**Product:** a semi-automatic double column horizontal band saw for steel.

**Who needs it**
- Steel stockholders and fabrication shops that cut bar, pipe and sections to length in batches.
- One person loads and starts it. The saw must cut, return and release the stock without attention.

**Goals and targets**
- Takes DN 250 pipe (273 mm outside) and any bar or section that fits the same width and height.
- Cuts square within 0.3 mm per 100 mm.
- Cuts at least 30 cm² a minute in mild steel.
- Band speeds from 30 m/min or slower to 60 m/min or faster, with full power at the slow end.
- Repeats piece lengths from 50 to 200 mm without measuring each one.

**Must fit**
- Bimetal band 27 x 0.9 mm, which customers already stock, tensioned to at least 200 N/mm² over its full section.
- Customers' roller tracks, whose tops stand 625 mm above the floor.
- A 400 V three-phase, 16 A supply.

**Constraints**
- Floor space within 2.0 x 1.1 m with guards shut.
- Under 850 kg dry, for a one-tonne pallet truck.
- Daily use among coolant, chips and dust; controls to IP54.
- Must meet the machinery safety rules for metal saws: moving band guarded, no unguarded crushing or shearing point.
- A lost supply must not release the stock. A burst hose or line must not drop any raised weight.

**Business**
- 300 machines a year.
- Works cost aim: 9,000 euros.

**Who makes it**
- A medium-sized machine builder with its own machining, gear cutting, sheet metal, welding and paint shops. Foundries, forges, moulders, extruders, platers, heat treaters and the usual trade suppliers are within reach.

# The design

**What the saw has to carry**

- Band pull: the band section is 27 x 0.9 = 24.3 mm². I set 226 N/mm², so each run pulls 5.5 kN and the idler wheel sees 11 kN.
- Moving weight: about 3.4 kN for the saw frame with its wheels and drive, an estimate until it is weighed.
- Stock: a metre of solid 273 mm square bar weighs about 585 kg.

**Decisions**

1. **Lean the wheels 41 degrees from upright.** The return run of the band passes over the stock, so it must stay clear at the end of the cut. The two runs lie 416 mm apart in the wheels' plane, so the return run is 416 x cos 41 = 314 mm higher. At 50 degrees it would be 267 mm, and 273 mm pipe would hit it. Upright wheels clear easily but twist the band 90 degrees into the cut, against 49 here.

2. **Make the right column the lift cylinder.** Its 60 mm rod is clamped in a pedestal on the bed and a 75 mm bore barrel travels with the frame. A separate cylinder with the same 90 mm barrel beside the column would push at least 75 mm off the guide, and at 17.7 kN that is 1.3 kN m of racking. The area over the piston is 4,418 mm², so 40 bar lifts 17.7 kN, five times the weight.

3. **Let the left column guide in one direction only.** I estimate that band pull closes the frame by 0.6 mm between the columns. A sleeve fixed both ways would bind. The left sleeve therefore floats about 1.25 mm each way along the band and is held only across it, which is the direction that matters for a square cut.

4. **Weld the saw frame from a tube, plates and a box beam.** The box stands inside the band's loop, so a new band goes on from the front. Its weakest section is where the barrel passes through. There, with two screw holes taken out of the front wall, 11 kN acts 243 mm below the centroid, 2.67 kN m on a section modulus of about 67,000 mm³: 40 N/mm², or 43 with direct compression, ignoring the tube's help. A frame casting would need a pattern over 1.5 m long, which the cost aim does not favour at 300 a year.

5. **Weld the base too.** In 4 mm plate with a 12 mm deck its shell weighs about 145 kg. Cast with 12 mm walls it would weigh about 290 kg and take the saw past 850 kg. The base is also the oil and coolant tank. The deck at 470 mm plus a 155 mm bed gives the 625 mm table.

6. **Change speed with a three-step belt ahead of a 25:1 worm gear.** At 1,430 rpm the steps give 27, 45 and 69 m/min. An inverter could cover the range, but at constant torque a 2.2 kW motor gives only 2.2 x 27/69 = 0.86 kW at the slow end, and it costs more. The motor lies back behind the drive wheel. Turned outward beyond the pulleys, its 312 mm would make the saw about 2.0 m long and use up the floor limit.

7. **Tension with a slide and an M20 screw.** The idler moves 16 mm inward to slacken, which frees 32 mm of band. Passing both flanges takes pi x (3 + 5) = 25 mm. The 50 mm axle carries 594 N m, or 48 N/mm². Screws in its flange tilt it to set the band's track.

8. **Clamp and feed with the same oil.** A 50 mm vise cylinder at 35 bar grips with 6.9 kN, and the pump follows up through the cut. A pilot check valve holds the grip if the supply fails. A metering valve sets the feed. A counterbalance valve carries the frame, and a burst valve guards against a failed hose. It sits in the column's foot, above the 200 mm steel pipe that leads to the hose: at the pipe's lower end it would not hold the frame if the pipe broke.

9. **Set lengths with a handwheel.** An M16 screw moves the stop 2 mm a turn over 195 mm.

**How the pieces are made**

- Base, frame, desk and covers: laser-cut plate and sheet, folded where needed, welded, then painted. Between cutting and painting, edges within reach are brushed by hand to a 0.3 mm break, so that they don't cut a hand. Seats that must line up are machined after welding.
- Bed, pedestals, moving jaw, guide arms, wheels, pulleys and gear case: sand-cast iron. 300 a year repays simple patterns but not dies. Sides get 1 degree of draft and machined faces 3 mm of stock.
- Columns: C45, induction-hardened, ground and chromed.
- Worm: nitrided 42CrMo4. Its wheel is a bronze rim on a steel hub, so the wheel's middle needs no bronze.
- Gaskets: cut on steel-rule dies.

**Bought in**

Motors, pumps, valves, hoses, bearings, seals, band, carbide guide pads, switches, switchgear, lamp, handles, latches and fasteners.

**Order of assembly**

1. Weld and paint the base; fit coolant pump, power unit and desk.
2. Build the vise into the bed, bolt the bed down, add front table and length stop.
3. Fit pedestals and columns, the right one with the burst valve and pipes in its foot; connect the lift ports under the deck.
4. Lower the saw frame over the columns; fit piston, nut and barrel cap.
5. Fit gearbox, drive wheel, motor and belt, then tensioner and idler.
6. Fit guide bar, arms, brush and band. With the band taut, set the left pedestal square, ream it with the bed and dowel it.
7. Wire, fit covers and guard, and close the panels.

**Check against the brief**

| Target | Verdict |
|---|---|
| 273 mm pipe | Met: vise opens 305; teeth rise 329 above the table; 309 clear under the return run's shield at the bottom of travel. **Missed** for a square bar of that height: it touches the right guide's coolant hose by about 4 mm, so the hose must be led further to the right, clear of the fixed jaw's face |
| Square within 0.3 per 100 | To be tested |
| 30 cm²/min | To be tested |
| 30 to 60 m/min, full power when slow | Speeds met: 27 to 69. Full power when slow isn't shown, as the belt then wraps an 88 mm pulley over only about 143 degrees and the band pulls up to 4.9 kN: the belt's rating and the band's grip on its wheel must be worked out, then tested |
| Lengths 50 to 200 mm | Met: about 38 to 233, measured to the stop's pin |
| Band tension 200 N/mm² | 226 over the full section and 260 at the gullets at the set pull. Not yet shown in practice: friction in the screw can use up the margin, so the wrench's setting must be proved with a tension gauge on the band |
| Table 625 mm | Met |
| 16 A supply | Met: about 7.5 A |
| 2.0 x 1.1 m | Met: 1.73 x 0.94 |
| 850 kg dry | Met on an estimate of 720; to be weighed |
| IP54 | To be tested |
| Cuts, returns and releases unattended | To be tested; travel switches and a logic relay are fitted to run the cycle |
| Grip held, frame held | Valves fitted, the burst valve above the steel pipe; to be tested |
| Band guarded | **Missed:** the cutting run is open between each cover and its guide arm, up to about 400 mm on the left |
| No unguarded crushing or shearing point | **Missed:** the left cover passes 10 mm behind the desk's top edge, the vise's jaw closes up to 305 mm at 6.9 kN and opens to about 1 mm from the left pedestal's foot, and the frame comes down to 4 mm above the right pedestal, all with no guard |
| 9,000 euros | Not costed; welded base and frame, belt speeds and the shared lift column serve it |

**Open hazards, and trade-offs I accept for now**

- The open band and the shearing point at the desk need guards before release, and the left band guard must follow the arm as it slides; the arms already have threads for a band guard. The left one has to telescope: a rigid guard round the band would be about 420 mm long and would run into the idler wheel with the arm out. The desk's guard still needs a shape: an upright plate that hides the cover's lower edge at full lift stands about 230 mm above the desk, and the space between its top and the cover closes from about 150 to 10 mm as the frame rises. The vise needs a guard too, or a two-hand control that closes the jaw onto the stock only while both hands hold it. The gaps at the two pedestals need guards in any case, as the jaw opens and the frame comes down unattended.
- The covers' handles sit on the sloping fronts, which puts the left one about 125 mm behind the desk. On the upright part below, it would come down to about 22 mm above the desk and shear past the top edge of the desk's guard. The frame must be raised before the left cover is opened past the desk.
- Our hobber has no radial feed, so the worm wheel's throated teeth are milled on five axes. I estimate that at several times the cost of hobbing; series work should go out to a gear cutter with a matching hob.

I have yet to put the guards and the coolant hose's new path into the model below. All of them hold up the saw's release.

design.py (build123d, millimetres) builds the pieces and their assembly, and ends with product, the parts list, where each made piece names the folder of its shop programs. Its other words: bodies: what moves as one, the first standing still; joins: how the copies of a body hold; joints: a tree, each at 0 in the pose drawn; stops: copies that meet at the end of a range; couples: gears, screws, belts and cables; followers: pushed along until they touch; order: each copy with the way it comes from, and how far; show: about six seconds of the product at work; carries: the load of its use; yearly: how many are made in a year; spec: the ratings, loads, sizes and flows of such a product; drives: what moves each axis; tools: tool points with their payload; harnesses: wires and cables with their ends, holds and runs, cut to length; fills: oil, gas, sand, potting or vacuum in a vessel, not drawn; tolerances: datums, sizes and fits that matter, by piece. Part 1 of 8:

FILE: design.py
"""Double column horizontal band saw, semi-automatic, for 300 mm round or square stock."""
import math

from build123d import *


# Machine frame: x along the band, y along the stock, z up; the base's front wall is y = 0.
# Wheel frame (HEAD): x, s up the slope of the wheels, w along their axles; w = 0 is the middle of the band.

# Cut edges of sheet and plate in a hand's reach are brushed to a break of 0.3 before painting; they are drawn square

# Castings
DRAFT, POCKET_DRAFT, STOCK, FILLET, BLEND = 1, 1.5, 3, 4, 3  # degrees; machining stock; inside corners, large and small
SPOT_D, SPOT = 22, 2  # faces for the heads of M12 screws

# Base
BASE_X, BASE_D = 615, 590  # half the length; depth
FOOT_H, FOOT_W, FOOT_L, FOOT_TOE, FOOT_WALL = 55, 50, 102, 35, 5
ANCHOR_Y, ANCHOR_D = -14, 14
RIM_Z, KNEE_Z, LIP = 520, 485, 85  # the tray's lip flares from the knee to the rim
WALL = 4
DECK_Z, DECK_T = 470, 12
OIL_X0, OIL_X1, TANK_Z, TANK_T = -330, 300, 188, 8  # the oil tank lies between the partitions
LID_X0, LID_X1, LID_Y0, LID_Y1, LID_T, GASKET_T = -270, 240, 130, 520, 8, 2
LID_Z = TANK_Z + GASKET_T + LID_T
LID_SCREWS = [(x, y) for x in (LID_X0 + 14, (LID_X0 + LID_X1) / 2, LID_X1 - 14) for y in (LID_Y0 + 14, LID_Y1 - 14)]
VENT_X, VENT_Z, VENT_W, VENT_H, PANEL_T = -55, 296, 440, 196, 1.5  # louvred panel
LOUVRE_L, LOUVRE_W, LOUVRE_H, LOUVRE_PITCH, LOUVRE_APART = 128, 18, 7, 27, 202
LOUVRES = [(side * LOUVRE_APART / 2, k * LOUVRE_PITCH) for side in (-1, 1) for k in range(-2, 3)]
REAR_X, REAR_Z, REAR_W, REAR_H = -15, 322, 590, 290  # service panel
GAUGE_X, GAUGE_Z, GAUGE_BOLTS = 527, 165, 76
OIL_GAUGE_AT, BAFFLE_X, BAFFLE_L, BAFFLE_H = (-150, 120), 55, 450, 110  # the baffle parts return from suction
PASSAGES, PASSAGE, EDGE_T = [(110, 398), (320, 398)], (124, 72), 2  # in the partitions, for hoses and cables
COOLANT_AT, COOLANT_Z, PUMP_SHELF_T, HATCH = (470, 450), 215, 6, 170  # pump under its hatch
SCREEN_AT, SCREEN = (480, 170), 180
STANDPIPE_D, STANDPIPE_WALL, STANDPIPE_H = 60, 3, 50
HOSE_HOLES = [(-405, 150), (250, 480), (260, 206.5)]  # to the vise, the frame and the lift cylinder
STANDPIPE_TOP, STANDPIPE_GROMMETS = DECK_Z - DECK_T + STANDPIPE_H, ("Vise hose grommet", "Coolant hose grommet", "Lift pipe grommet")
STANDPIPE_WAYS = {"vise A to unclamp": (0, 10), "vise B to clamp": (0, -10), "supply": (1, 0)}  # each hose's standpipe, and its x in the grommet
WEEP_D, FLOOR_WEEPS, REAR_WEEPS = 12, [(-470, y) for y in (40, BASE_D - 40)], [(x, TANK_Z + 4) for x in (OIL_X0 + 10, OIL_X1 - 10)]  # drain the cable bay and the pump bay
DRAINS = [(x, 72) for x in (0, 450)]  # oil, coolant
GROMMET_D, GROMMET_AT, GROMMET_WAYS = 36, (-359, 437), {"lift A to feed in": -7, "feed out to raise": 7}  # the feed hoses pass from the base into the desk

# Power unit
PUMP_Y, PUMP_H, BELL_L, PUMP_PORT = 400, 85, 85, (-10.5, -45)
COUPLING_Z, COUPLING_SCREWS = 15, [(0, 12), (0, 49)]
BELL_FEET = [(x, y) for x in (25, 60) for y in (-62, 62)]
PUMP_BOLTS = [(x, y) for x in (26.2, -45.7) for y in (-26.2, 26.2)]  # group 1 pump flange
MANIFOLD_AT, MANIFOLD_L, MANIFOLD_W, MANIFOLD_H = (-15, 215), 320, 70, 60
STATIONS = (-110, 110)  # lift, vise
MANIFOLD_SCREWS = [(x, y) for x in (-35, 35) for y in (-24, 24)]
NG6_BOLTS = [(-20.25, 15.5), (20.25, 16.25), (20.25, -16.25), (-20.25, -15.5)]  # ISO 4401 size 03
NG6_PORTS = {"P": (1.25, -10.4), "A": (-7.55, 0), "T": (1.25, 10.4), "B": (9.95, 0)}
SUCTION_AT, RETURN_AT, FILLER_AT = (150, 278), (-20, 300), (188, 468)
GALLERY_D, GALLERY_Z, GALLERY_END, DRILLING_D, PORT_Z, NG6_PIN = 8, 32, STATIONS[1] + 8, 6, 16, (12.75, -16.25)
UNION_L, BANJO_Z, BANJO_L = 34, 10, 38  # to where the hose leaves the fitting
ELBOW_Z, ELBOW_R, ELBOW_L = 8, 16, 22
GRIP_PORT, GRIP_SWITCH_L = (12, PORT_Z), 50  # the pressure switch senses the vise behind its pilot check
G18, G14, G38, G34, PORT_DEPTH = 9.73, 13.16, 16.66, 26.44, 13  # pipe threads G1/8, G1/4, G3/8 and G3/4
SUCTION_D = 16  # the suction hose, bore 10: 1.2 m/s

# Bed, vise and length stop
TABLE_Z = 625
BED_X0, BED_X1, BED_Y0, BED_Y1 = -305, 342, 88, 312
BED_WALL, BED_TOP, BED_FOOT, BED_BOSS, BED_RIBS = 12, 24, 20, 40, (-200, -140, -15, 105)
BED_BOLTS = [(x, y) for x in (-210, 30, 270) for y in (BED_Y0 - 19, BED_Y1 + 19)]
COLUMN_X, COLUMN_Y, COLUMN_D = 260, 200, 60
JAW_X, JAW_W, JAW_H, JAW_PLATE, JAW_FOOT = 170, 190, 160, 15, 60  # JAW_X: the fixed jaw's face
JAW_SCREWS = [(y, z) for y in (-55, 55) for z in (30, 85)]
JAW_BOLTS, JAW_SEAT = [(JAW_X - 40, COLUMN_Y + y) for y in (-12, 12)], 40  # far from the heel that the jaw would tip about
JAW_TOE, JAW_NIPPLES = 20, [(JAW_X - 66, COLUMN_Y + y) for y in (-60, 60)]
JAW_GROOVES, GRIP_W, GRIP_DEPTH = (-80, -30, -10, 10, 30, 80), 4, 1.5
OPENING, SLOT_W, VISE_Z, SLIDE_X = 305, 50, 578, 28
SLIDE_W, SLIDE_END, SLIDE_PLAY, JAW_SOLE = 80, JAW_X + 40, 0.25, TABLE_Z + 0.03
VISE_BOLTS, VISE_BOLT_DEPTH, VISE_PORTS = [(u, v) for u in (-42, 42) for v in (-22, 22)], 18, (-45, -395)
VISE_TUBE, VISE_BORE, VISE_ROD, VISE_SPIGOT, VISE_FLANGE = 60, 50, 28, 40, (104, 72, 15)  # the vise's cylinder
VISE_COLLAR, VISE_GLAND_L, VISE_NOSE, VISE_BOTTOM_T = 5, 38, 8, 10
VISE_PISTON_Z, VISE_PISTON_H, VISE_PISTON_SEALS, VISE_STUD, VISE_STUD_L = -80, 30, (4, 19), 16, 22
VISE_THREAD, VISE_THREAD_L, VISE_PITCH, VISE_FLATS = 20, 26, 1.5, 24  # the rod's end in the slide
BOSS_D, BOSS_H, BOSS_SEAT = 22, 12, 28  # port bosses on the tube
OUTFEED_X0, OUTFEED_X1, OUTFEED_Y, OUTFEED_T = -108, 200, -80, 38
OUTFEED_BOLTS, OUTFEED_FLANGE, OUTFEED_Z = [(x, 555) for x in (-75, 46, 167)], 16, 535
OUTFEED_TOP, OUTFEED_RIB = 16, 10
KERF_W, KERF_DEPTH = 6, 8  # the teeth run out in this groove
REBATE_Y, REBATE_DEPTH = 26, 3  # the left guide head sinks toward this rebate in the front table
STOP_SCREW, STOP_BAR, STOP_Y, STOP_T = (302, 566), (244, 603), -110, 30
STOP_FRONT, STOP_REAR, STOP_PITCH = -200, 25, 2  # ends of the thread
STOP_ENDS, STOP_COLLAR, STOP_JOURNAL, STOP_BAR_ENDS = (STOP_FRONT - 22, BED_Y0 + 61), BED_Y0 - 8, BED_Y0 + BED_BOSS + 0.1, (STOP_FRONT - 2, BED_Y0 + 22)
STOP_PIN_D, STOP_PIN_L, STOP_PIN_X, STOP_PIN_LOCK = 12, 100, 162, (182, 646)
HANDWHEEL_D = 110

# Columns
PEDESTAL_X0, PEDESTAL_X1, PEDESTAL_W, PEDESTAL_Z, PEDESTAL_FOOT = JAW_X + JAW_PLATE, 338, 150, 746, 40
PEDESTAL_BOLTS = [(x, COLUMN_Y + y) for x in (226, 308) for y in (-94, 94)]
PINCH_SCREWS, PINCH_SEAT, SLIT = [(320, z) for z in (696, 728)], COLUMN_Y - PEDESTAL_W / 2 + 13, 3
DOWEL_D, DOWEL_IN = 8, 12
PEDESTAL_DOWELS, POST_DOWELS = [(205, COLUMN_Y + y) for y in (-60, 60)], [(0, y) for y in (-62, 62)]
DOWEL_SLOT = DOWEL_D + 2, DOWEL_D + 0.03  # length, width: the right pedestal's rear dowel only keeps it from turning
JACKING_HOLES = [(267, y) for _, y in PEDESTAL_BOLTS[:2]]  # M8 screws lift the pedestal off its dowels
UNDER_CHROME, PRESS, SNUG = 0.09, 0.06, 0.01  # ways are ground so much under size, then chromed; a press fit's interference; k6 over, g6 under the size
ROD_D = COLUMN_D - UNDER_CHROME
POST_D, POST_Z, POST_FOOT = 90, 702, 16  # left pedestal
POST_BOLTS = [(x, y) for x in (-20, 20) for y in (-62, 62)]
DOWN, UP = 15, 320  # the frame's travel from where it is drawn; the teeth end 5.5 under the table, twice the band's bow in the widest cut
BARREL_D, BORE, BARREL_Z0, BARREL_Z1 = 90, 75, 800, 1317
FLANGE_D, FLANGE_T, FLANGE_PCD = 153, 22, 128
FLANGE_SEAT, BARREL_HOLE, GLAND_SEAT, GLAND_SPIGOT_L = 160, BARREL_D + 0.5, 80, 8  # cut in the welded frame in one set-up with the left sleeve's seat
GLAND_D, GLAND_Z0, GLAND_Z1 = 120, 777, 832
CAP_D, CAP_Z0, CAP_Z1 = 118, 1297, 1332
PISTON_Z, PISTON_H, PISTON_SEALS, PISTON_BORE = 1245, 40, (6, 27), 30
PISTON_THREAD, PISTON_LEAD_IN = 27, 5  # the piston's O-ring passes clear over the thread, and rides onto its seat on a cone of 16 degrees
PISTON_NUT = 41, 13.5  # across flats, height: a socket goes over it inside the barrel
CUP_H, CUP_W, RING_D, RING_DEPTH, ROD_SEAL_Z = 7, 5, 83, 1.5, 9  # U-cups, and the O-rings on the barrel's ends
BARREL_L, BARREL_THREADS, ROD_L = BARREL_Z1 - BARREL_Z0, (36, 24), BARREL_Z1 + RING_DEPTH - DOWN - TABLE_Z
BURST_VALVE_L, BURST_PORT = 16, 30  # in the column's foot, this valve holds the frame if a hose or the steel pipe breaks
EXTENSION_D, EXTENSION_L, EXTENSION_HEX = 18, 200, 20  # steel pipes bring the column's ports out under the deck, in reach of a spanner
OIL_BORES = (6, -19)  # lift and feed bores in the right column, from its axis
LEFT_TOP, HOOD_Z = 1275, 1301
BLOCK_Z0, BLOCK_Z1, SLEEVE_Z = 768, 816, 879
SLEEVE_FLANGE, SLEEVE_PCD, SLEEVE_SEAT, GREASE_Z = 122, 106, 76, 36
SLEEVE_FLOAT, SLEEVE_END_PLAY, SHOULDER_D, SHOULDER_L = 2.5, 0.5, 8, 10  # the band's pull closes the frame by 0.6: the left sleeve floats along x under shoulder screws
SLEEVE_FLANGE_T, SLEEVE_HOLE, SLEEVE_THREAD = SHOULDER_L - SLEEVE_END_PLAY, SHOULDER_D + SLEEVE_FLOAT, (6, 12)
WIPER_D, WIPER_H = 68, 5

# Band and wheels
TILT = 41  # of the wheels' plane, from upright
BAND_L, BAND_W, BAND_T, TOOTH, GULLET = 3505, 27, 0.9, 8.5, 3.5
CUT_Y, CUT_Z, PUSH = 55, 648, 15  # the band's middle in the guides, which push it down off the wheels' tangent
UPRIGHT_X0, UPRIGHT_X1 = -275, 312  # the band stands upright between these
WHEEL_D, WHEEL_FLANGE, WHEEL_RIM = 400, 410, 366
IDLER_FLANGE = 406  # with the idler slackened, the band goes over both flanges with 6 to spare
HUB_D, HUB_W0, HUB_W1, HUB_CAP_T = 130, -30, 32, 18
NUT_W = HUB_W1  # with the cap off, the lock nut stands free for a hook spanner
HUB_PCD, HUB_BOLT, HUB_BOLT_DEPTH = 92, 10, 24
WHEEL_PHASE, HOLE_PHASE, HUB_PHASE = 14.4, -2.5, -8  # the keyway as drawn; the holes and the hub's bolts from it
BAND_R = (WHEEL_D + BAND_T) / 2
CENTRES = round((BAND_L - 2 * math.pi * BAND_R) / 2)
DRIVE_X = 580
IDLER_X = DRIVE_X - CENTRES
SIN, COS = math.sin(math.radians(TILT)), math.cos(math.radians(TILT))
AXLE_Y, AXLE_Z = CUT_Y + (BAND_R + PUSH) * SIN, CUT_Z + (BAND_R + PUSH) * COS
HEAD = Pos(0, AXLE_Y, AXLE_Z) * Rot(90 - TILT, 0, 0)
BRUSH_X, BRUSH_Y, BRUSH_Z, BRUSH_S = 378, 70, 592.5, -152  # the teeth run in the brush's rim and turn it; BRUSH_Y: the bracket's face; BRUSH_S: its screw
BRUSH_D, BRUSH_ROOT, BRUSH_TUFTS = 90, 46, 60
DISTRIBUTOR_AT, DISTRIBUTOR_T, DISTRIBUTOR_SCREWS = (175, 1040), 25, [(-15, 17), (25, 17)]
DISTRIBUTOR_TAILS = (-50, -35, 10, 40)  # left tap, right tap, brush, supply
DISTRIBUTOR_YS, DISTRIBUTOR_ZS, DISTRIBUTOR_BORE = (-62, 66), (-15, 25), 11
TAIL_D, TAIL_L, HOSE_D, FERRULE_L = 8, 22, 12, 14
BRACKET_T, PIPE_AT = 6, (400, -148)

# Saw frame
PLATE_W0, PLATE_W1, PLATE_TOP, PLATE_KNEE, PLATE_LOW = -50, -35, 350, -160, -243
RIGHT_END, LEFT_END, CORNER, WHEEL_WALL = 800, -767, 76, 50
TUBE_S0, TUBE_S1, TUBE_H, TUBE_WALL, TUBE_INSET = 234, 374, 80, 6, 25
RIGHT_SIDE, LEFT_SIDE, BOX_T = 354, -323, 12  # inner faces of the side plates
SIDE_S0, SIDE_S1 = -105, 165  # where they stand on the plates behind the wheels
SIDE_TOES, RIM_WINDOW = (38, 14), [(-54, -22), (54, -22), (74, 23), (-74, 23)]  # left, right; the left plate's window takes the slackened idler's rim
RIB_S, RIB_H, RIB_RUN_OUT = 112, 45, 80  # behind the idler's plate, on each side of the tensioner
SHIELD_X1, SHIELD_W, SHIELD_T = 300, -17.5, 2  # a strip covers the teeth of the band's upper run
BOX_Y0, BOX_Y1, BOX_Z0, BOX_Z1 = 88, 262, 968, 1107
FLANGE_Z = BOX_Z1 - SPOT
EYE_HOLES = [(x, BOX_Y1 - 25) for x in (-150, 150)]  # M12 eye bolts lift the frame onto its columns
HINGE_S, HINGE_W, COVER_SWING, LUG_T = 378, -46, 135, 8
HINGE_XS = (-700, -420, 440, 720)
LATCH_S, LATCH_W, LATCH_PIVOT, LATCH_SWING, CATCH_W = -178, -8, 7, 15, -40
INTERLOCK_XS, INTERLOCK_S = (-470, 500), 356.5
SENSOR_AT, SENSOR_W, SENSOR_L = (IDLER_X, 127), 1, 65  # it counts the idler's windows, which stop if the band breaks or stalls
DOG_X, SWITCH_Y, SWITCH_X, SWITCH_ZS = 200, 284, 242, (715, 750)  # travel switches
DOG_Y, SWITCH_HOLES = SWITCH_Y + 12.5, [(-10, 0), (10, 0)]
DOG_D, DOG_BORE, DOG_H, DOG_ROD, DOG_STUD = 28, 16, 24, (-18, 428), 12
DOG_ZS = SWITCH_ZS[0] - DOWN - 7, SWITCH_ZS[1] + UP + 5  # the switches trip 1 and 3 before the ends: the lower one with the teeth 4.5 below the table
TOMMY_D, DOG_TOMMY_Z, STOP_TOMMY_Y = 6, DOG_ROD[1] - 8, BED_Y0 - 20  # cross holes to tighten the dog rod and the stop bar
SWITCH_PLATE_SCREWS = [(x, GLAND_Z0 - BOX_T / 2) for x in (250, 300)]

# Worm gear 25 : 1 and belt drive
MODULE, STARTS, TEETH, WORM_S, WORM_W, WORM_LEAD, FACE = 4, 2, 50, 125, -100, 25.5, 40
RIM_BORE, RIM_REGISTER, RIM_WEB, RIM_PCD, GEAR_HUB_D, GEAR_HUB_T = 166, 120, 12, 140, 86, 16  # the bronze rim is screwed to a steel hub
SHIM = 0.5  # behind each bearing cap: sets the taper rollers' play
GEAR_OUTSIDE, ROOT_PLAY, GAP_SECTIONS = 215, 0.8, 11  # over the throat's horns; under the worm's tips; sections that a gap is lofted through
SEAL_CAP_T, SEAL_CAP_NIPPLE, GREASE_DISC = 18, 6, (61, 30.3, 1)  # the worm's bearings stand above the oil: each is greased through its cap, behind a disc
GEAR_R = TEETH * WORM_LEAD / STARTS / (2 * math.pi)
WORM_R = WORM_S - GEAR_R
CASE_D, CASE_BORE, CASE_FLANGE, CASE_REAR = 250, 222, 300, -165
CASE_BORE_END = WORM_W - FACE / 2 - 6  # the cover's seat is cut on past the worm wheel, 3.5 clear of its tips
RING_LEAD_IN = 2, 20  # ISO 3601-2: depth and degrees, at the mouth of each bore that takes an O-ring
CASE_BOLT_R, CASE_BOLT_ANGLES, COVER_PCD, REAR_PCD, WORM_PCD = 137.5, (25, 155, 215, 270, 325), 234, 100, 79
WORM_X0, WORM_X1, WORM_BOSS, SHOULDER_IN = -130, 207, 96, 35  # the worm's housing; its bearings' shoulders from the ends
OIL_PLUGS = [(0, -88), (82, 30)]  # drain; filler and level
BREATHER_AT, BREATHER_S = (110, WORM_W), WORM_S + 46
GEAR_W0, GEAR_W1, FRONT_SEAT, REAR_SEAT = -124, -76, -46, -150
CASE_WALL, CASE_FLOOR, FLANGE_W, COVER_SPIGOT, CAP_T = -148, -130, -68, -60, 10  # levels of the rear wall, its boss, the flange and the cover's spigot
TAPER = {"30206": (30, 62, 17.25, 16, 14), "30208": (40, 80, 19.75, 18, 16), "30210": (50, 90, 21.75, 20, 17), "32008": (40, 68, 19, 19, 14.5)}  # bore, outside, width, cone, cup
KEYS = {28: (8, 7, 4, 3.3), 45: (14, 9, 5.5, 3.8), 55: (16, 10, 6, 4.3)}  # DIN 6885: width, height, depth in shaft and in hub
KEY_CORNERS = {28: (0.2, 0.3), 45: (0.3, 0.5), 55: (0.3, 0.5)}  # DIN 6885: the radius at the seat's floor, the key's chamfer
PULLEY_X, PULLEY_HUB, STEP_W = 835, 13, 18
MOTOR_STEPS, WORM_STEPS = (163, 127, 88), (171, 203, 234)  # SPA pitch diameters: 69, 45 and 27 m/min
MOTOR_S, MOTOR_W, MOTOR_H, MOTOR_TOE = 214, -311, 100, 97
MOTOR_FEET = [(x, y) for x in (-63, -203) for y in (-80, 80)]  # IEC 100L
BELT_C = math.hypot(MOTOR_S - WORM_S, MOTOR_W - WORM_W)
SHELF_S, SHELF_T, SHELF_X0, SHELF_W0, SHELF_W1 = MOTOR_S - MOTOR_H, 15, 410, -417, -197
SHELF_ARM_T, SHELF_SCREW_WS = 15, (-220, -375)
SHELF_ARM_XS = SHELF_X0, RIGHT_END - SHELF_ARM_T
SHELF_SCREWS = [(x + SHELF_ARM_T / 2, w) for x in SHELF_ARM_XS for w in SHELF_SCREW_WS]
JACK_X, JACK_S, JACK_T = 690, SHELF_S + 7, 10  # a screw pushes the motor's foot to tension the belt
JACK_SCREWS = [(JACK_X + x, SHELF_S - SHELF_T / 2) for x in (-20, 20)]
GUARD_X0, GUARD_X1, GUARD_R, GUARD_SMALL_R = 830, 940, 141, 105
GUARD_BACK_X, GUARD_BACK_SCREWS, GUARD_GAP = RIGHT_END + 28, [(40, -85), (55, -190)], 2
GUARD_BOLTS, GUARD_LUG = (115, 185), 36  # along the guard's lower flank; the lug's height

# Tensioner, about the idler's axis
TAKE_UP, SLACKEN, TENSION_W, TENSION_PITCH, TENSION_LUG = 12, 16, -73, 2.5, -220
RAIL_SCREWS, RAIL_S, RAIL_PLAY = (-100, -20, 60), 76, 0.1
TENSION_D, TENSION_LUG_T, TENSION_TIP, TENSION_JOURNAL, THRUST_H = 20, 30, -165, -48, 10  # the screw, from the lug's outer face
TENSION_COLLAR, TENSION_SQUARE, TENSION_TOP = (35, 14), 19, 26  # a torque wrench fits the square
TENSION_NUT_X, TENSION_NUT_D, TENSION_NUT_L, TENSION_HOLE_L = -80, 40, 44, 78
AXLE_D, AXLE_FLANGE, AXLE_FLANGE_T, AXLE_LAND, AXLE_PCD, HUB_SEAL_H = 50, 94, 14, 8, 74, 8  # the axle rocks on its land; screws in its flange set the band's track

# Guides
BAR_X0, BAR_X1, BAR_Y, BAR_Z0, BAR_Z1, BAR_LAND, DOVETAIL = -252, 278, 58, 970, 1086, 4, 30
BAR_MID = (BAR_Z0 + BAR_Z1) / 2
BAR_SCREWS = [(x, BAR_MID + z) for x in (BAR_X0 + 24, BAR_X1 - 24) for z in (-33, 33)]
LEFT_ARM_X, RIGHT_ARM_X, ARM_OUT = -102, 272, 130  # outer edges; the left arm's travel outward
ARM_W, ARM_TIP, ARM_T, ARM_Z0, ARM_Z1, ARM_TAPER = 98, 59, 48, 690, 1110, (732, 902)
ARM_Y = CUT_Y - ARM_T / 2
ARM_STOP, ARM_LOCK = (LEFT_ARM_X - ARM_OUT - 6.5, 1085), (-ARM_W / 2, BAR_Y + 4.5)
ARM_SEAT = ARM_Y + SPOT  # the right arm is spot-faced for its clamp screw
CLAMP_Z, GUIDE_Z, TAB_BOLT_Z, TAP_Y, TAP_Z, TAP_OUT, JET_X = 957, 641, 720, 66, 708, 12, 44
HOSE_CLIP_AT, HOSE_CLIP_OFF, HOSE_CLIP_LEAN = (-14, 948), 20, 35  # on the left clamp's back: it leads the hose up into the beam, clear of the stock
TAP_BODY, TAP_STEM, TAP_L = Location((TAP_OUT, 0, 0), (0, 12, 0)), 48, 80  # it leans with the arm's taper
ROLLER_D, ROLLER_X, ROLLER_Y, ROLLER_Z, LEDGE_Z0, LEDGE_Z1 = 22, -27, 11.47, 649, 676, 686
PAD_L, PAD_H, PAD_T, PAD_GAP = 45, 20, 8, 1
PAD_Z, BACK_Z = GUIDE_Z + PAD_H / 2, CUT_Z + BAND_W / 2  # the side pads' middle; the band's back
PAD_SCREWS = [(x, z) for x in (-16, 16) for z in (-4.5, 4.5)]

# Covers
SHEET = 1.5
LEFT_COVER, RIGHT_COVER = (-773, -341), (372, 827)
COVER_TOP, COVER_LOW, COVER_FRONT, COVER_BACK, APRON_Y = 385, -288, 114, -28, 8
TONGUE_W, TONGUE_T, TONGUE_Z, TONGUE_IN, SWITCH_HEAD = 13, 2, 14, 13.5, 18  # a cover's tongue forces both contacts open as it is drawn out of its switch
HANDLE_S, HANDLE_HOLES = 60, 80  # on the sloping front, where the left handle stays well behind the desk
LAMP_AT, LAMP_TURN, LAMP_PCD, LAMP_FLANGE_T, LAMP_FOOT_H = (0, 170), -135, 64, 8, 46
NECK_D, NECK_RS, NECK_DROOP, NECK_END = 15, (110, 165), 60, 74  # the gooseneck rises on one radius, falls on the other, and ends straight

# Desk
DESK_X0, DESK_X1, DESK_Z0, DESK_Z1, DESK_T = -715, -333, 78, 684, 2
DESK_MID = (DESK_X0 + DESK_X1) / 2
DESK_Y, FASCIA_Y, BROW_Y, DOOR_Y = -155, -168, -179, -170
DESK_GAP, DESK_GASKET_T = 2, 3  # spacers hold the desk off the base, so that the sponge between them is squeezed by a third
BACK_Y0, BACK_Y1 = -DESK_GAP - DESK_T, -DESK_GAP  # the faces of the desk's back
DOORWAY, DOOR_LIP_H, DOOR_SEAL = (336, 356), 6.5, (15, 10)  # a lip round the doorway sinks 3 into the sponge strip in the door
LOCK_CAM_T = 4
FASCIA_Z, BROW_Z0, BROW_Z1, DESK_SLOPE = 476, 572, 604, 27
RIDGE_Y = BROW_Y + (DESK_Z1 - BROW_Z1) / math.tan(math.radians(DESK_SLOPE))
DOOR_Z0, DOOR_Z1, LOCK_X, DOOR_HINGE, DOOR_HINGE_ZS = 80, 472, -392, (DESK_X0 - 5, DESK_Y - 1), (140, 412)
DOOR_MID, KNUCKLE, LOCK_GRIP = (DOOR_Z0 + DOOR_Z1) / 2, 20, DESK_Y + DESK_T + 0.1 - DOOR_Y
PANEL = Pos(DESK_MID, BROW_Y, BROW_Z1) * Rot(DESK_SLOPE, 0, 0) * Pos(0, 88, 0)
PANEL_W, PANEL_H = 342, 156
PANEL_WINDOWS, PANEL_WINDOW_H, PANEL_GASKET_T = [(-154, 61), (75, 154)], 126, 1  # over the switchgear and over the feed valve
PANEL_SCREWS = [(x, y) for x in (-163, 0, 163) for y in (-71, 71)]
STOP_AT, PILOT_AT, SELECTOR_AT, FEED_AT = (-125, -27), (-125, 33), (40, 33), (105, -25)
BUTTONS = [(-70, 33), (-15, 33), (-70, -27), (-15, -27), (40, -27)]  # reset and pump, cycle, up, down, stop
DEVICES = [STOP_AT, PILOT_AT, SELECTOR_AT, *BUTTONS, FEED_AT]
FEED_PORTS = [(-14, 0), (14, 0)]
VALVE_WALL = [(-457, DESK_Z1), (-457, 530), (-386, 484), (-386, 400)]  # with the floor it parts the oil from the switchgear
VALVE_FLOOR = [(DESK_Y + DESK_T, 468), (-100, 464), (-55, 414), (BACK_Y0, 412)]  # it falls to a drain into the base
VALVE_DRAIN, VALVE_HATCH_AT, VALVE_HATCH = (-379, 417), (-396, 595), (84, 100)
DESK_BOLTS = [(-583, 135), (-583, 425), (-380, 135), (-380, 400)]

# Electrics
GEAR_PLATE_XS, GEAR_PLATE_Y, GEAR_PLATE_ZS = (DESK_MID - 162, DESK_MID + 162), -12, (120, 474)
RAIL_X, RAIL_L, RAIL_ZS = -510, 296, (372, 200)
RAIL_HOLES = [(RAIL_X + x, z) for x in (-140, 140) for z in RAIL_ZS]
ENTRY, TIER, SIGNAL_PITCH = 30, 10, 5  # wires enter the switchgear so far from the gear plate, a second row so much further; between small terminals
DUCT_X, DUCT_ZS, DUCTS = -671.5, (461.5, 276), {"Top duct": (265, 25), "Middle duct": (295, 30), "Side duct": (354, 25)}  # length, width
ISOLATOR_AT, MAINS_AT = (-85, 560), (DESK_X0 + 27, 488)
GLAND_Z, OUTLETS = 98, {"saw": -531, "pump": -504, "coolant": -477, "lift": -452, "vise": -430, "grip": -408, "frame": -381}  # each cable leaves the desk under its terminals
CABLE_GLANDS = {12: (15, 18, 5.7), 16: (19, 22, 8.1), 20: (24, 25, 9.6)}  # thread: across flats, height, the cable it grips
OUTLET_GLANDS = dict(zip(OUTLETS, (16, 16, 16, 12, 12, 12, 20)))
BASE_STUD, DESK_STUD, DOOR_STUD, RING_T = (-590, GLAND_Z), (-115, 150), (-660, 300), 0.8
STUD_D, STUD_COLLAR, STUD_L = 12, 5, 15
CONDUIT_D, CONDUIT_BORE, CONDUIT_HOLES = 16.6, 12, {"saw": (215, 535), "frame": (215, 432)}  # in the deck
CLIP_ARM, CLIP_SCREWS = 20, {"saw": (680, SHELF_S - SHELF_T / 2, SHELF_W0, -1), "frame": (760, SHELF_S - SHELF_T / 2, SHELF_W1, 1)}  # in the motor shelf's edges: x, s, w, side
BOX_L, BOX_DEPTH, BOX_WALL, BOX_ENTRY, STRIP_W = 100, 45, 3, 22, 16  # terminal boxes
JUNCTION_AT, JUNCTION_W, JUNCTION_PITCH = (580, 265), 150, 20
JUNCTION_SCREWS = [(-25, -50), (25, 50)]
JUNCTION_HOLES = [(JUNCTION_AT[0] + x, JUNCTION_AT[1] - y) for x, y in JUNCTION_SCREWS]
CABLE_CLIP_AT, EARTH_AT, EARTH_WAY, BUNDLE_D = (429, 207), (728, 207), 52, 11.2  # both screws stand out of the drive plate
LAMP_GLAND, LAMP_TIES = (343, 150), [(70, 1078), (170, 1060), (308, 995)]  # the lamp's lead runs inside the beam and through the drive plate, all within the band's loop
BUSH_D, BUSHES = 16, {"left": (-410, 262), "right": (440, 262)}  # leads pass through the frame's tube
BRIDGE_H, TIE_XS, TIE_YS = 6, (-245, -120, 5, 130), {"motors": 365, "controls": 285}  # tie bridges under the deck
HOSE_TIES = {"feed out to raise": (90, TIE_XS[:3]), "vise A to unclamp": (125, TIE_XS[1:2])}  # y, and each x
FRAME_TIE_XS, FRAME_TIE_S = (-345, -210, -75, 60, 195, 330, 410), 300  # along the frame's back

# Screws: coarse pitch, clearance hole, socket head, key, hexagon across flats, its head's height, nut's height
METRIC = {4: (0.7, 4.5, 7, 3, 7, 2.8, 3.2), 5: (0.8, 5.5, 8.5, 4, 8, 3.5, 4.7), 6: (1, 6.6, 10, 5, 10, 4, 5.2), 8: (1.25, 9, 13, 6, 13, 5.3, 6.8),
          10: (1.5, 11, 16, 8, 16, 6.4, 8.4), 12: (1.75, 13.5, 18, 10, 18, 7.5, 10.8), 16: (2, 17.5, 24, 14, 24, 10, 14.8), 20: (2.5, 22, 30, 17, 30, 12.5, 18)}
WASHERS = {8: (16, 8.4, 1.6), 10: (20, 10.5, 2), 12: (24, 13, 2.5)}  # outside, bore, thickness
WELD_NUTS = {4: (9, 3.5), 6: (11, 5), 8: (14, 6.5)}  # DIN 929: across flats, height; their pilots are left off
LOCK_WASHER, WIDE_WASHER = (18.1, 10.2, 2.2), (24, 8.4, 2)  # DIN 127 B M10, pressed flat; ISO 7093 M8
SEALING_RING = 10, 6.2, 1  # DIN 7603 A, under the bleed screw's head
PITCHES = {G18: 0.907, G14: 1.337, PISTON_THREAD: 1.5, 36: 1.5, 40: 1.5, BARREL_D: 2, **{d: sizes[0] for d, sizes in METRIC.items()}}

X, Y, Z = Vector(1, 0, 0), Vector(0, 1, 0), Vector(0, 0, 1)
S, W = Vector(0, SIN, COS), Vector(0, -COS, SIN)
CUT = Mode.SUBTRACT
AXIS = [(0, 0)]


# Features. Each works on the open BuildPart; places across "x" are (y, z), across "y" (x, z), across "z" (x, y).

def across(axis, at):
    return {"x": Plane.YZ.offset(at), "y": Plane.XZ.offset(-at), "z": Plane.XY.offset(at)}[axis]


def raise_sketch(sketch, axis, start, end, mode, draft=0):
    extrude(sketch.sketch, amount=end - start, dir={"x": X, "y": Y, "z": Z}[axis], taper=draft, mode=mode)


def block(xs, ys, zs, mode=Mode.ADD):
    with Locations(tuple(sum(span) / 2 for span in (xs, ys, zs))):
        Box(*(abs(b - a) for a, b in (xs, ys, zs)), mode=mode)


def round_corners(outline, corners):
    for r in sorted({c[2] for c in corners if len(c) > 2 and c[2]}):
        vertices = outline.vertices()
        fillet([min(vertices, key=lambda v: math.dist((v.X, v.Y), c[:2])) for c in corners if c[2:] == (r,)], r)


def prism(axis, corners, start, end, mode=Mode.ADD, draft=0):
    """An outline of corners (u, v) or (u, v, radius), extruded; with a draft it narrows toward the end."""
    with BuildSketch(across(axis, start)) as outline:
        Polygon(*[c[:2] for c in corners], align=None)
        round_corners(outline, corners)
    raise_sketch(outline, axis, start, end, mode, draft)


def cast_pocket(axis, corners, mouth, floor):
    """The sand that stands in a casting's pocket: drafted, and rounded at the floor."""
    with BuildPart(mode=Mode.PRIVATE) as sand:
        prism(axis, corners, mouth, floor, draft=POCKET_DRAFT)
        fillet(min(sand.faces(), key=lambda face: abs(tuple(face.center())["xyz".index(axis)] - floor)).edges(), FILLET)
    return sand.part


def rounds(axis, places, d, start, end, mode=Mode.ADD, draft=0):
    with BuildSketch(across(axis, start)) as circles:
        with Locations(*places):
            Circle(d / 2)
    raise_sketch(circles, axis, start, end, mode, draft)


def holes(axis, places, d, start, end):
    rounds(axis, places, d, start, end, CUT)


def core_drill(d, pitch):
    return round(d - pitch + 0.01, 1)


def tapped(axis, places, d, start, end, pitch=None):
    """Blind threads from start to end; the core drill goes three pitches further."""
    pitch = pitch or PITCHES[d]
    holes(axis, places, d, start, end)
    holes(axis, places, core_drill(d, pitch), end, end + math.copysign(3 * pitch, end - start))


def counterbored(axis, places, d, start, end):
    """Clearance holes for socket screws whose heads lie 0.5 under the face at start."""
    holes(axis, places, METRIC[d][1], start, end)
    holes(axis, places, METRIC[d][2] + 1, start, start + math.copysign(d + 0.5, end - start))


def slots(axis, places, length, width, turn, start, end, mode=CUT):
    with BuildSketch(across(axis, start)) as outline:
        with Locations(*places):
            SlotOverall(length, width, rotation=turn)
    raise_sketch(outline, axis, start, end, mode)


def hexagon(flats, start, end, mode=Mode.ADD, places=AXIS):
    with BuildSketch(across("z", start)) as outline:
        with Locations(*places):
            RegularPolygon(flats / 2, 6, major_radius=False)
    raise_sketch(outline, "z", start, end, mode)


def turned(profile, mode=Mode.ADD):
    """A closed profile of (diameter, z) or (diameter, z, radius), revolved about z."""
    corners = [(d / 2, *rest) for d, *rest in profile]
    with BuildSketch(Plane.XZ) as section:
        Polygon(*[c[:2] for c in corners], align=None)
        round_corners(section, corners)
    revolve(section.sketch, Axis.Z, mode=mode)


def stepped(start, *steps, lead=1):
    """A shaft along z of steps (diameter, end), chamfered at both ends."""
    ends = [start, *(z for _, z in steps)]
    side = [(d, z) for (d, _), a, b in zip(steps, ends, ends[1:]) for z in (a, b)]
    (d0, z0), (d1, z1) = side[0], side[-1]
    turned([(0, z0), (d0 - 2 * lead, z0), (d0, z0 + lead), *side[1:-1], (d1, z1 - lead), (d1 - 2 * lead, z1), (0, z1)])


def ring_groove(mouth, floor, levels):
    """About z, from one diameter to the other."""
    turned(frame_of((mouth, floor), levels), CUT)


def relief(d, shoulder, way, inside=False):
    """The sizes of the groove in which a thread runs out, that way from its shoulder."""
    return d, d + 0.5 if inside else round(d - 1.5 * PITCHES[d], 1), (shoulder, shoulder + 2 * way * PITCHES[d])


def keyseat(d, middle, length, count=1):
    with BuildPart(mode=Mode.PRIVATE) as seat:
        slots("x", [(0, middle)], length, KEYS[d][0], 90, d / 2 - KEYS[d][2], d / 2 + 1, Mode.ADD)
        fillet(seat.faces().sort_by(Axis.X)[0].edges(), KEY_CORNERS[d][0])
    with PolarLocations(0, count):
        add(seat.part, mode=CUT)


def keyway(d, start, end, count=1):
    with PolarLocations(0, count):
        block((0, d / 2 + KEYS[d][3]), about(0, KEYS[d][0]), (start, end), CUT)


def beside(line, t):
    """The corners of a line that runs t to the left of the given one."""
    ways = [(Vector(*b) - Vector(*a)).normalized() for a, b in zip(line, line[1:])]
    shifts = [Z.cross(a + b) * (t / (1 + a.dot(b))) for a, b in zip([ways[0], *ways], [*ways, ways[-1]])]
    return [(u + shift.X, v + shift.Y) for (u, v), shift in zip(line, shifts)]


def folded(axis, line, t, start, end):
    """Sheet of thickness t to the left of the line (negative: to the right), bent at each corner with an inside radius of t."""
    other, r = beside(line, t), abs(t)
    outside = [((b[0] - a[0]) * (c[1] - b[1]) - (b[1] - a[1]) * (c[0] - b[0])) * t > 0 for a, b, c in zip(line, line[1:], line[2:])]
    near = [(*p, 2 * r if out else r) for p, out in zip(line[1:-1], outside)]
    far = [(*p, r if out else 2 * r) for p, out in zip(other[1:-1], outside)]
    prism(axis, [line[0], *near, line[-1], other[-1], *far[::-1], other[0]], start, end)


def frame_of(us, vs, r=0):
    return [(us[0], vs[0], r), (us[1], vs[0], r), (us[1], vs[1], r), (us[0], vs[1], r)]


def about(middle, size):
    return middle - size / 2, middle + size / 2


def grid(middle, du, dv):
    return [(u, v) for u in about(middle[0], du) for v in about(middle[1], dv)]


def polar(r, angle, middle=(0, 0)):
    return middle[0] + r * math.cos(math.radians(angle)), middle[1] + r * math.sin(math.radians(angle))


def circle_of(pcd, count, first=0, middle=(0, 0)):
    return [polar(pcd / 2, first + 360 * k / count, middle) for k in range(count)]


def upright(s, w):
    """(y, z) of a place in the wheel frame."""
    return AXLE_Y + s * SIN - w * COS, AXLE_Z + s * COS + w * SIN


def facing(at, out, row):
    """A place whose z points out and whose x lies along the row."""
    return Plane(at, row, out).location


def wire_entries(place, count, pitch):
    with Locations(place), GridLocations(pitch, 0, count, 1):
        Cylinder(2, 12, mode=CUT)


def plain_ring(outside, bore, height):
    with BuildPart() as ring:
        turned([(bore, 0), (outside, 0), (outside, height), (bore, height)])
    return ring.part


# Base

INNER_X, INNER_Y = (WALL - BASE_X, BASE_X - WALL), (WALL, BASE_D - WALL)
VENT_SCREWS = grid((VENT_X, VENT_Z), VENT_W - 20, VENT_H - 20)
REAR_SCREWS = [(x, z) for x in about(REAR_X, REAR_W - 20) for z in about(REAR_Z, REAR_H - 70)]
HATCH_SCREWS = grid(COOLANT_AT, HATCH + 20, HATCH + 20)
COOLANT_SCREWS = circle_of(115, 4, 45, COOLANT_AT)
GAUGE_HOLES = [(GAUGE_X, z) for z in about(GAUGE_Z, GAUGE_BOLTS)]
OIL_GAUGE_HOLES = [(OIL_GAUGE_AT[0], z) for z in about(OIL_GAUGE_AT[1], GAUGE_BOLTS)]
SCREEN_SCREWS = grid(SCREEN_AT, SCREEN + 20, SCREEN + 20)
VALVE_HATCH_SCREWS = grid(VALVE_HATCH_AT, VALVE_HATCH[0] + 16, VALVE_HATCH[1] - 20)


def desk_openings(start, end, play=0, axis="y"):
    """Where hoses and cables pass between the desk and the base"""
    holes(axis, [GROMMET_AT], GROMMET_D, start, end)
    holes(axis, [VALVE_DRAIN], 6, start, end)
    for name, d in OUTLET_GLANDS.items():
        holes(axis, [(OUTLETS[name], GLAND_Z)], d + play, start, end)


def make_base_floor():
    with BuildPart() as floor:
        block(INNER_X, INNER_Y, (FOOT_H, FOOT_H + WALL))
        holes("z", FLOOR_WEEPS, WEEP_D, FOOT_H, FOOT_H + WALL)
    return floor.part


def make_base_front():
    with BuildPart() as wall:
        block(INNER_X, (0, WALL), (FOOT_H, RIM_Z))
        block((DESK_X1, BASE_X), (0, WALL), (KNEE_Z + WALL, RIM_Z), CUT)  # the lip drains over this edge
        prism("y", frame_of(about(VENT_X, VENT_W - 44), about(VENT_Z, VENT_H - 44), 10), 0, WALL, CUT)
        holes("y", VENT_SCREWS, METRIC[6][1], 0, WALL)
        holes("y", DESK_BOLTS, METRIC[8][1], 0, WALL)
        desk_openings(0, WALL)
        holes("y", GAUGE_HOLES, 10, 0, WALL)
    return wall.part


def make_base_rear():
    with BuildPart() as wall:
        block(INNER_X, (BASE_D - WALL, BASE_D), (FOOT_H, RIM_Z))
        prism("y", frame_of(about(REAR_X, REAR_W - 44), about(REAR_Z, REAR_H - 44), 10), BASE_D - WALL, BASE_D, CUT)
        holes("y", REAR_SCREWS, METRIC[6][1], BASE_D - WALL, BASE_D)
        holes("y", DRAINS, G14, BASE_D - WALL, BASE_D)
        holes("y", REAR_WEEPS, WEEP_D, BASE_D - WALL, BASE_D)
        holes("y", OIL_GAUGE_HOLES, 10, BASE_D - WALL, BASE_D)
    return wall.part


def make_base_left_end():
    with BuildPart() as wall:
        block((-BASE_X, INNER_X[0]), (0, BASE_D), (FOOT_H, RIM_Z))
    return wall.part


def make_base_right_end():
    with BuildPart() as wall:
        prism("x", [(0, FOOT_H), (BASE_D, FOOT_H), (BASE_D, RIM_Z), (-LIP, RIM_Z), (-LIP, RIM_Z - WALL), (0, KNEE_Z)], INNER_X[1], BASE_X)
    return wall.part


def make_tray_lip():
    with BuildPart() as lip:
        top = [(-LIP, RIM_Z), (0, KNEE_Z + WALL)]
        prism("x", top + beside(top, -WALL)[::-1], DESK_X1 + WALL, INNER_X[1])
    return lip.part


def make_tray_cheek():
    with BuildPart() as cheek:
        prism("x", [(0, KNEE_Z - WALL), (0, RIM_Z), (-LIP, RIM_Z), (-LIP, RIM_Z - WALL)], DESK_X1, DESK_X1 + WALL)
    return cheek.part


def make_partition():
    with BuildPart() as wall:
        block((0, WALL), INNER_Y, (FOOT_H + WALL, DECK_Z - DECK_T))
        slots("x", PASSAGES, *PASSAGE, 0, 0, WALL)
        holes("x", [(COOLANT_AT[1], COOLANT_Z + 40)], 50, 0, WALL)
    return wall.part


def make_edge_strip():
    with BuildPart() as strip:
        for grown, span, mode in (0, (0, WALL), Mode.ADD), (5, (-EDGE_T, 0), Mode.ADD), (5, (WALL, WALL + EDGE_T), Mode.ADD), (-2 * EDGE_T, (-EDGE_T, WALL + EDGE_T), CUT):
            slots("x", AXIS, *(size + grown for size in PASSAGE), 0, *span, mode)
    return strip.part


def make_baffle():
    floor, end = FOOT_H + WALL, WALL + BAFFLE_L
    with BuildPart() as baffle:  # its corner is cut off so that the tank drains
        prism("x", [(WALL + 15, floor), (end, floor), (end, floor + BAFFLE_H, 10), (WALL, floor + BAFFLE_H), (WALL, floor + 15)], BAFFLE_X, BAFFLE_X + WALL)
    return baffle.part


def make_tank_top():
    with BuildPart() as top:
        block((OIL_X0, OIL_X1), INNER_Y, (TANK_Z - TANK_T, TANK_Z))
        prism("z", frame_of((LID_X0 + 28, LID_X1 - 28), (LID_Y0 + 28, LID_Y1 - 28), 10), TANK_Z - TANK_T, TANK_Z, CUT)
        holes("z", LID_SCREWS, 8, TANK_Z - TANK_T, TANK_Z)
    return top.part


def make_pump_shelf():
    with BuildPart() as shelf:
        block((OIL_X1 + WALL, INNER_X[1]), about(COOLANT_AT[1], 160), (COOLANT_Z - PUMP_SHELF_T, COOLANT_Z))
        holes("z", [COOLANT_AT], 100, COOLANT_Z - PUMP_SHELF_T, COOLANT_Z)
        holes("z", COOLANT_SCREWS, 6, COOLANT_Z - PUMP_SHELF_T, COOLANT_Z)
    return shelf.part


def make_deck():
    span = DECK_Z - DECK_T, DECK_Z
    with BuildPart() as deck:
        block(INNER_X, INNER_Y, span)
        for (x, y), size in ((COOLANT_AT, HATCH), (SCREEN_AT, SCREEN)):
            prism("z", frame_of(about(x, size), about(y, size), 6), *span, CUT)
        holes("z", BED_BOLTS, 12, *span)  # they also take the eye bolts that lift the base
        holes("z", HATCH_SCREWS + SCREEN_SCREWS, 6, *span)
        holes("z", HOSE_HOLES, STANDPIPE_D + 0.4, *span)
        holes("z", CONDUIT_HOLES.values(), 20, *span)
    return deck.part


def make_standpipe():
    return plain_ring(STANDPIPE_D, STANDPIPE_D - 2 * STANDPIPE_WALL, STANDPIPE_H)  # keeps the tray's coolant out of a hose hole


def standpipe_grommet(ways, d):
    waist = STANDPIPE_D - 2 * STANDPIPE_WALL + 3.2  # the pipe squeezes it onto what passes through
    with BuildPart() as grommet:
        stepped(-10, (waist, 0), (STANDPIPE_D + 2, 3), lead=2.5)
        holes("z", ways, d, -10, 3)
    return grommet.part


def make_hose_grommet(pipe):
    return standpipe_grommet([(x, 0) for k, x in STANDPIPE_WAYS.values() if k == pipe], HOSE_D)


def make_lift_pipe_grommet():
    return standpipe_grommet([(0, COLUMN_Y - y - HOSE_HOLES[2][1]) for y in OIL_BORES], EXTENSION_D - 0.6)

def make_foot():
    with BuildPart() as foot:
        prism("y", frame_of(about(0, FOOT_W), (0, FOOT_H), FOOT_WALL), -FOOT_TOE, FOOT_L)
        prism("y", frame_of(about(0, FOOT_W - 2 * FOOT_WALL), (FOOT_WALL, FOOT_H - FOOT_WALL)), -FOOT_TOE, FOOT_L, CUT)
        prism("x", [(-FOOT_TOE, 0), (FOOT_L - FOOT_TOE, 0), (FOOT_L, FOOT_H), (0, FOOT_H)], -FOOT_W, FOOT_W, Mode.INTERSECT)
        holes("z", [(0, ANCHOR_Y)], ANCHOR_D, 0, FOOT_WALL)
    return foot.part


FRONT_PANEL = VENT_W, VENT_H, [(x - VENT_X, z - VENT_Z) for x, z in VENT_SCREWS]
REAR_PANEL = REAR_W, REAR_H, [(x - REAR_X, z - REAR_Z) for x, z in REAR_SCREWS]


def louvred_panel(width, height, screws):
    """A flat panel on z = 0 with two columns of louvres that open downward."""
    with BuildPart() as hood:
        prism("x", [(-LOUVRE_W / 2, 0), (LOUVRE_W / 2, 0), (-LOUVRE_W / 2, LOUVRE_H)], -LOUVRE_L / 2, LOUVRE_L / 2)
        prism("y", [(-LOUVRE_L / 2, 0), (LOUVRE_L / 2, 0), (LOUVRE_L / 2 - LOUVRE_H, LOUVRE_H), (LOUVRE_H - LOUVRE_L / 2, LOUVRE_H)], -LOUVRE_W, LOUVRE_W, Mode.INTERSECT)
    with BuildPart() as panel:
        prism("z", frame_of(about(0, width), about(0, height)), 0, PANEL_T)
        for z, mode in ((PANEL_T, Mode.ADD), (0, CUT)):
            with Locations((0, 0, z)), Locations(*LOUVRES):
                add(hood.part, mode=mode)
        holes("z", screws, 6.6, 0, PANEL_T)
    return panel.part


def make_front_panel():
    return louvred_panel(*FRONT_PANEL)


def make_rear_panel():
    return louvred_panel(*REAR_PANEL)


def make_pump_hatch():
    with BuildPart() as hatch:
        prism("z", frame_of(about(0, HATCH + 40), about(0, HATCH + 40), 6), 0, PANEL_T)
        holes("z", grid((0, 0), HATCH + 20, HATCH + 20), 6.6, 0, PANEL_T)
    return hatch.part


def make_hatch_gasket():
    with BuildPart() as gasket:
        prism("z", frame_of(about(0, HATCH + 40), about(0, HATCH + 40), 6), 0, GASKET_T)
        prism("z", frame_of(about(0, HATCH), about(0, HATCH), 6), 0, GASKET_T, CUT)
        holes("z", grid((0, 0), HATCH + 20, HATCH + 20), 6.6, 0, GASKET_T)
    return gasket.part


def make_chip_screen():
    with BuildPart() as screen:
        prism("z", frame_of(about(0, SCREEN + 40), about(0, SCREEN + 40), 6), 0, PANEL_T)
        holes("z", grid((0, 0), SCREEN + 20, SCREEN + 20), 6.6, 0, PANEL_T)
        slots("z", [(x, 12 * k) for x in (-42, 42) for k in range(-6, 7)], 74, 2, 0, 0, PANEL_T)
    return screen.part


def make_level_gauge():
    bolts = [(0, y) for y in about(0, GAUGE_BOLTS)]
    with BuildPart() as gauge:
        prism("z", frame_of(about(0, 35), about(0, 108), 10), 0, 17)
        block(about(0, 18), about(0, 52), (12, 17), CUT)
        block(about(0, 22), about(0, 56), (12, 15), CUT)
        rounds("z", bolts, 10, -21, 0)
        hexagon(15, 17, 22, places=bolts)
    return gauge.part


def make_level_glass():
    with BuildPart() as glass:
        block(about(0, 22), about(0, 56), (12, 15))
    return glass.part


def make_plug():
    with BuildPart() as plug:
        stepped(-10, (G14, 0), (18, 4), lead=0.6)
        hexagon(6, -2, 4, CUT)
    return plug.part


def make_coolant_pump():
    with BuildPart() as pump:
        turned([(0, -110), (38, -110), (38, -120), (96, -120), (96, -80), (50, -80), (50, 0), (130, 0), (130, 10), (72, 10), (72, 58), (100, 58), (100, 150, 8), (0, 150)])
        block(about(0, 64), (-80, -42), (72, 136))  # terminal box
        rounds("x", [(0, 29)], 36, 0, 70)
        holes("x", [(0, 29)], G34, 55, 70)
        holes("z", AXIS, 18, -120, 40)  # it draws from below
        holes("x", [(0, 29)], 14, 0, 55)
        holes("z", circle_of(115, 4, 45), 7, 0, 10)
    return pump.part


def make_hose_tail():
    with BuildPart() as tail:
        stepped(-13, (G34, 0), (TAIL_D, UNION_L), lead=0.5)
        hexagon(32, 0, 8)
        holes("z", AXIS, TAIL_D - 2, -13, UNION_L)
    return tail.part


# Power unit

def make_union():
    with BuildPart() as union:
        stepped(-11, (G14, 0), (16, UNION_L), lead=0.6)
        hexagon(19, 0, 8)
        holes("z", AXIS, 7, -11, UNION_L)
    return union.part


ELBOW_MOUTH = Location((ELBOW_R, 0, ELBOW_Z), (0, 45, 0)) * Pos(-ELBOW_R, 0, ELBOW_L)


def make_elbow():
    with BuildPart() as elbow:
        stepped(-11, (G14, 8), lead=0.6)
        hexagon(19, 0, ELBOW_Z)
        holes("z", AXIS, 7, -11, ELBOW_Z)
        with BuildLine(Plane.XZ) as bend:
            arc = JernArc((0, ELBOW_Z), (0, 1), ELBOW_R, -45)
            Line(arc @ 1, (ELBOW_MOUTH.position.X, ELBOW_MOUTH.position.Z))
        with BuildSketch(across("z", ELBOW_Z)):
            Circle(8)
            Circle(3.5, mode=CUT)
        sweep(path=bend.wire())
    return elbow.part


def make_port_extension():
    with BuildPart() as pipe:
        stepped(-11, (G14, 0), (EXTENSION_D, EXTENSION_L), lead=0.6)
        hexagon(19, EXTENSION_L - EXTENSION_HEX, EXTENSION_L)
        holes("z", AXIS, GALLERY_D, -11, EXTENSION_L)
        holes("z", AXIS, G14, EXTENSION_L - PORT_DEPTH, EXTENSION_L)
    return pipe.part


def make_banjo(port_d, eye, flats, neck, bore):
    with BuildPart() as banjo:
        stepped(-11, (port_d, 0), (eye, 2 * BANJO_Z), lead=0.6)
        hexagon(flats, 2 * BANJO_Z, 2 * BANJO_Z + 6)
        rounds("x", [(0, BANJO_Z)], neck, 0, BANJO_L)
        holes("z", AXIS, bore + 1, -11, BANJO_Z + 6)
        holes("x", [(0, BANJO_Z)], bore, 0, BANJO_L)
    return banjo.part


def make_lid_gasket():
    with BuildPart() as gasket:
        prism("z", frame_of((LID_X0, LID_X1), (LID_Y0, LID_Y1), 8), 0, GASKET_T)
        prism("z", frame_of((LID_X0 + 28, LID_X1 - 28), (LID_Y0 + 28, LID_Y1 - 28), 10), 0, GASKET_T, CUT)
        holes("z", LID_SCREWS, 9, 0, GASKET_T)
    return gasket.part


def make_tank_lid():
    with BuildPart() as lid:
        prism("z", frame_of((LID_X0, LID_X1), (LID_Y0, LID_Y1), 8), 0, LID_T)
        holes("z", LID_SCREWS, 9, 0, LID_T)
        holes("z", [(x, PUMP_Y + y) for x, y in BELL_FEET] + [(MANIFOLD_AT[0] + x, MANIFOLD_AT[1] + y) for x, y in MANIFOLD_SCREWS], 8, 0, LID_T)
        holes("z", [SUCTION_AT, RETURN_AT, FILLER_AT], 36, 0, LID_T)  # M36 x 1.5
    return lid.part


def make_burst_valve():
    """Screwed into the column's lift port behind the pipe's end; drawn as a plain bush"""
    return plain_ring(G14, GALLERY_D, BURST_VALVE_L)


def make_strainer(port_d):
    with BuildPart() as strainer:
        stepped(-125, (32, -12), (36, 0))
        hexagon(41, 0, 14)
        holes("z", AXIS, port_d, 1, 14)
        holes("z", AXIS, 11, -125, 1)
    return strainer.part


def make_filler():
    with BuildPart() as filler:
        turned([(24, -12), (36, -12), (36, 0), (44, 0), (44, 16), (52, 16), (52, 44, 6), (0, 44), (0, 14), (24, 14)])
    return filler.part


BOX_INLET, BOX_ROW = (facing((x, 0, -BOX_ENTRY), X, Y) for x in (BOX_L / 2, STRIP_W / 2))
PUMP_BOX, SAW_BOX = facing((0, 121, -82), Y, -Z), facing((0, 147, -92), Y, X)
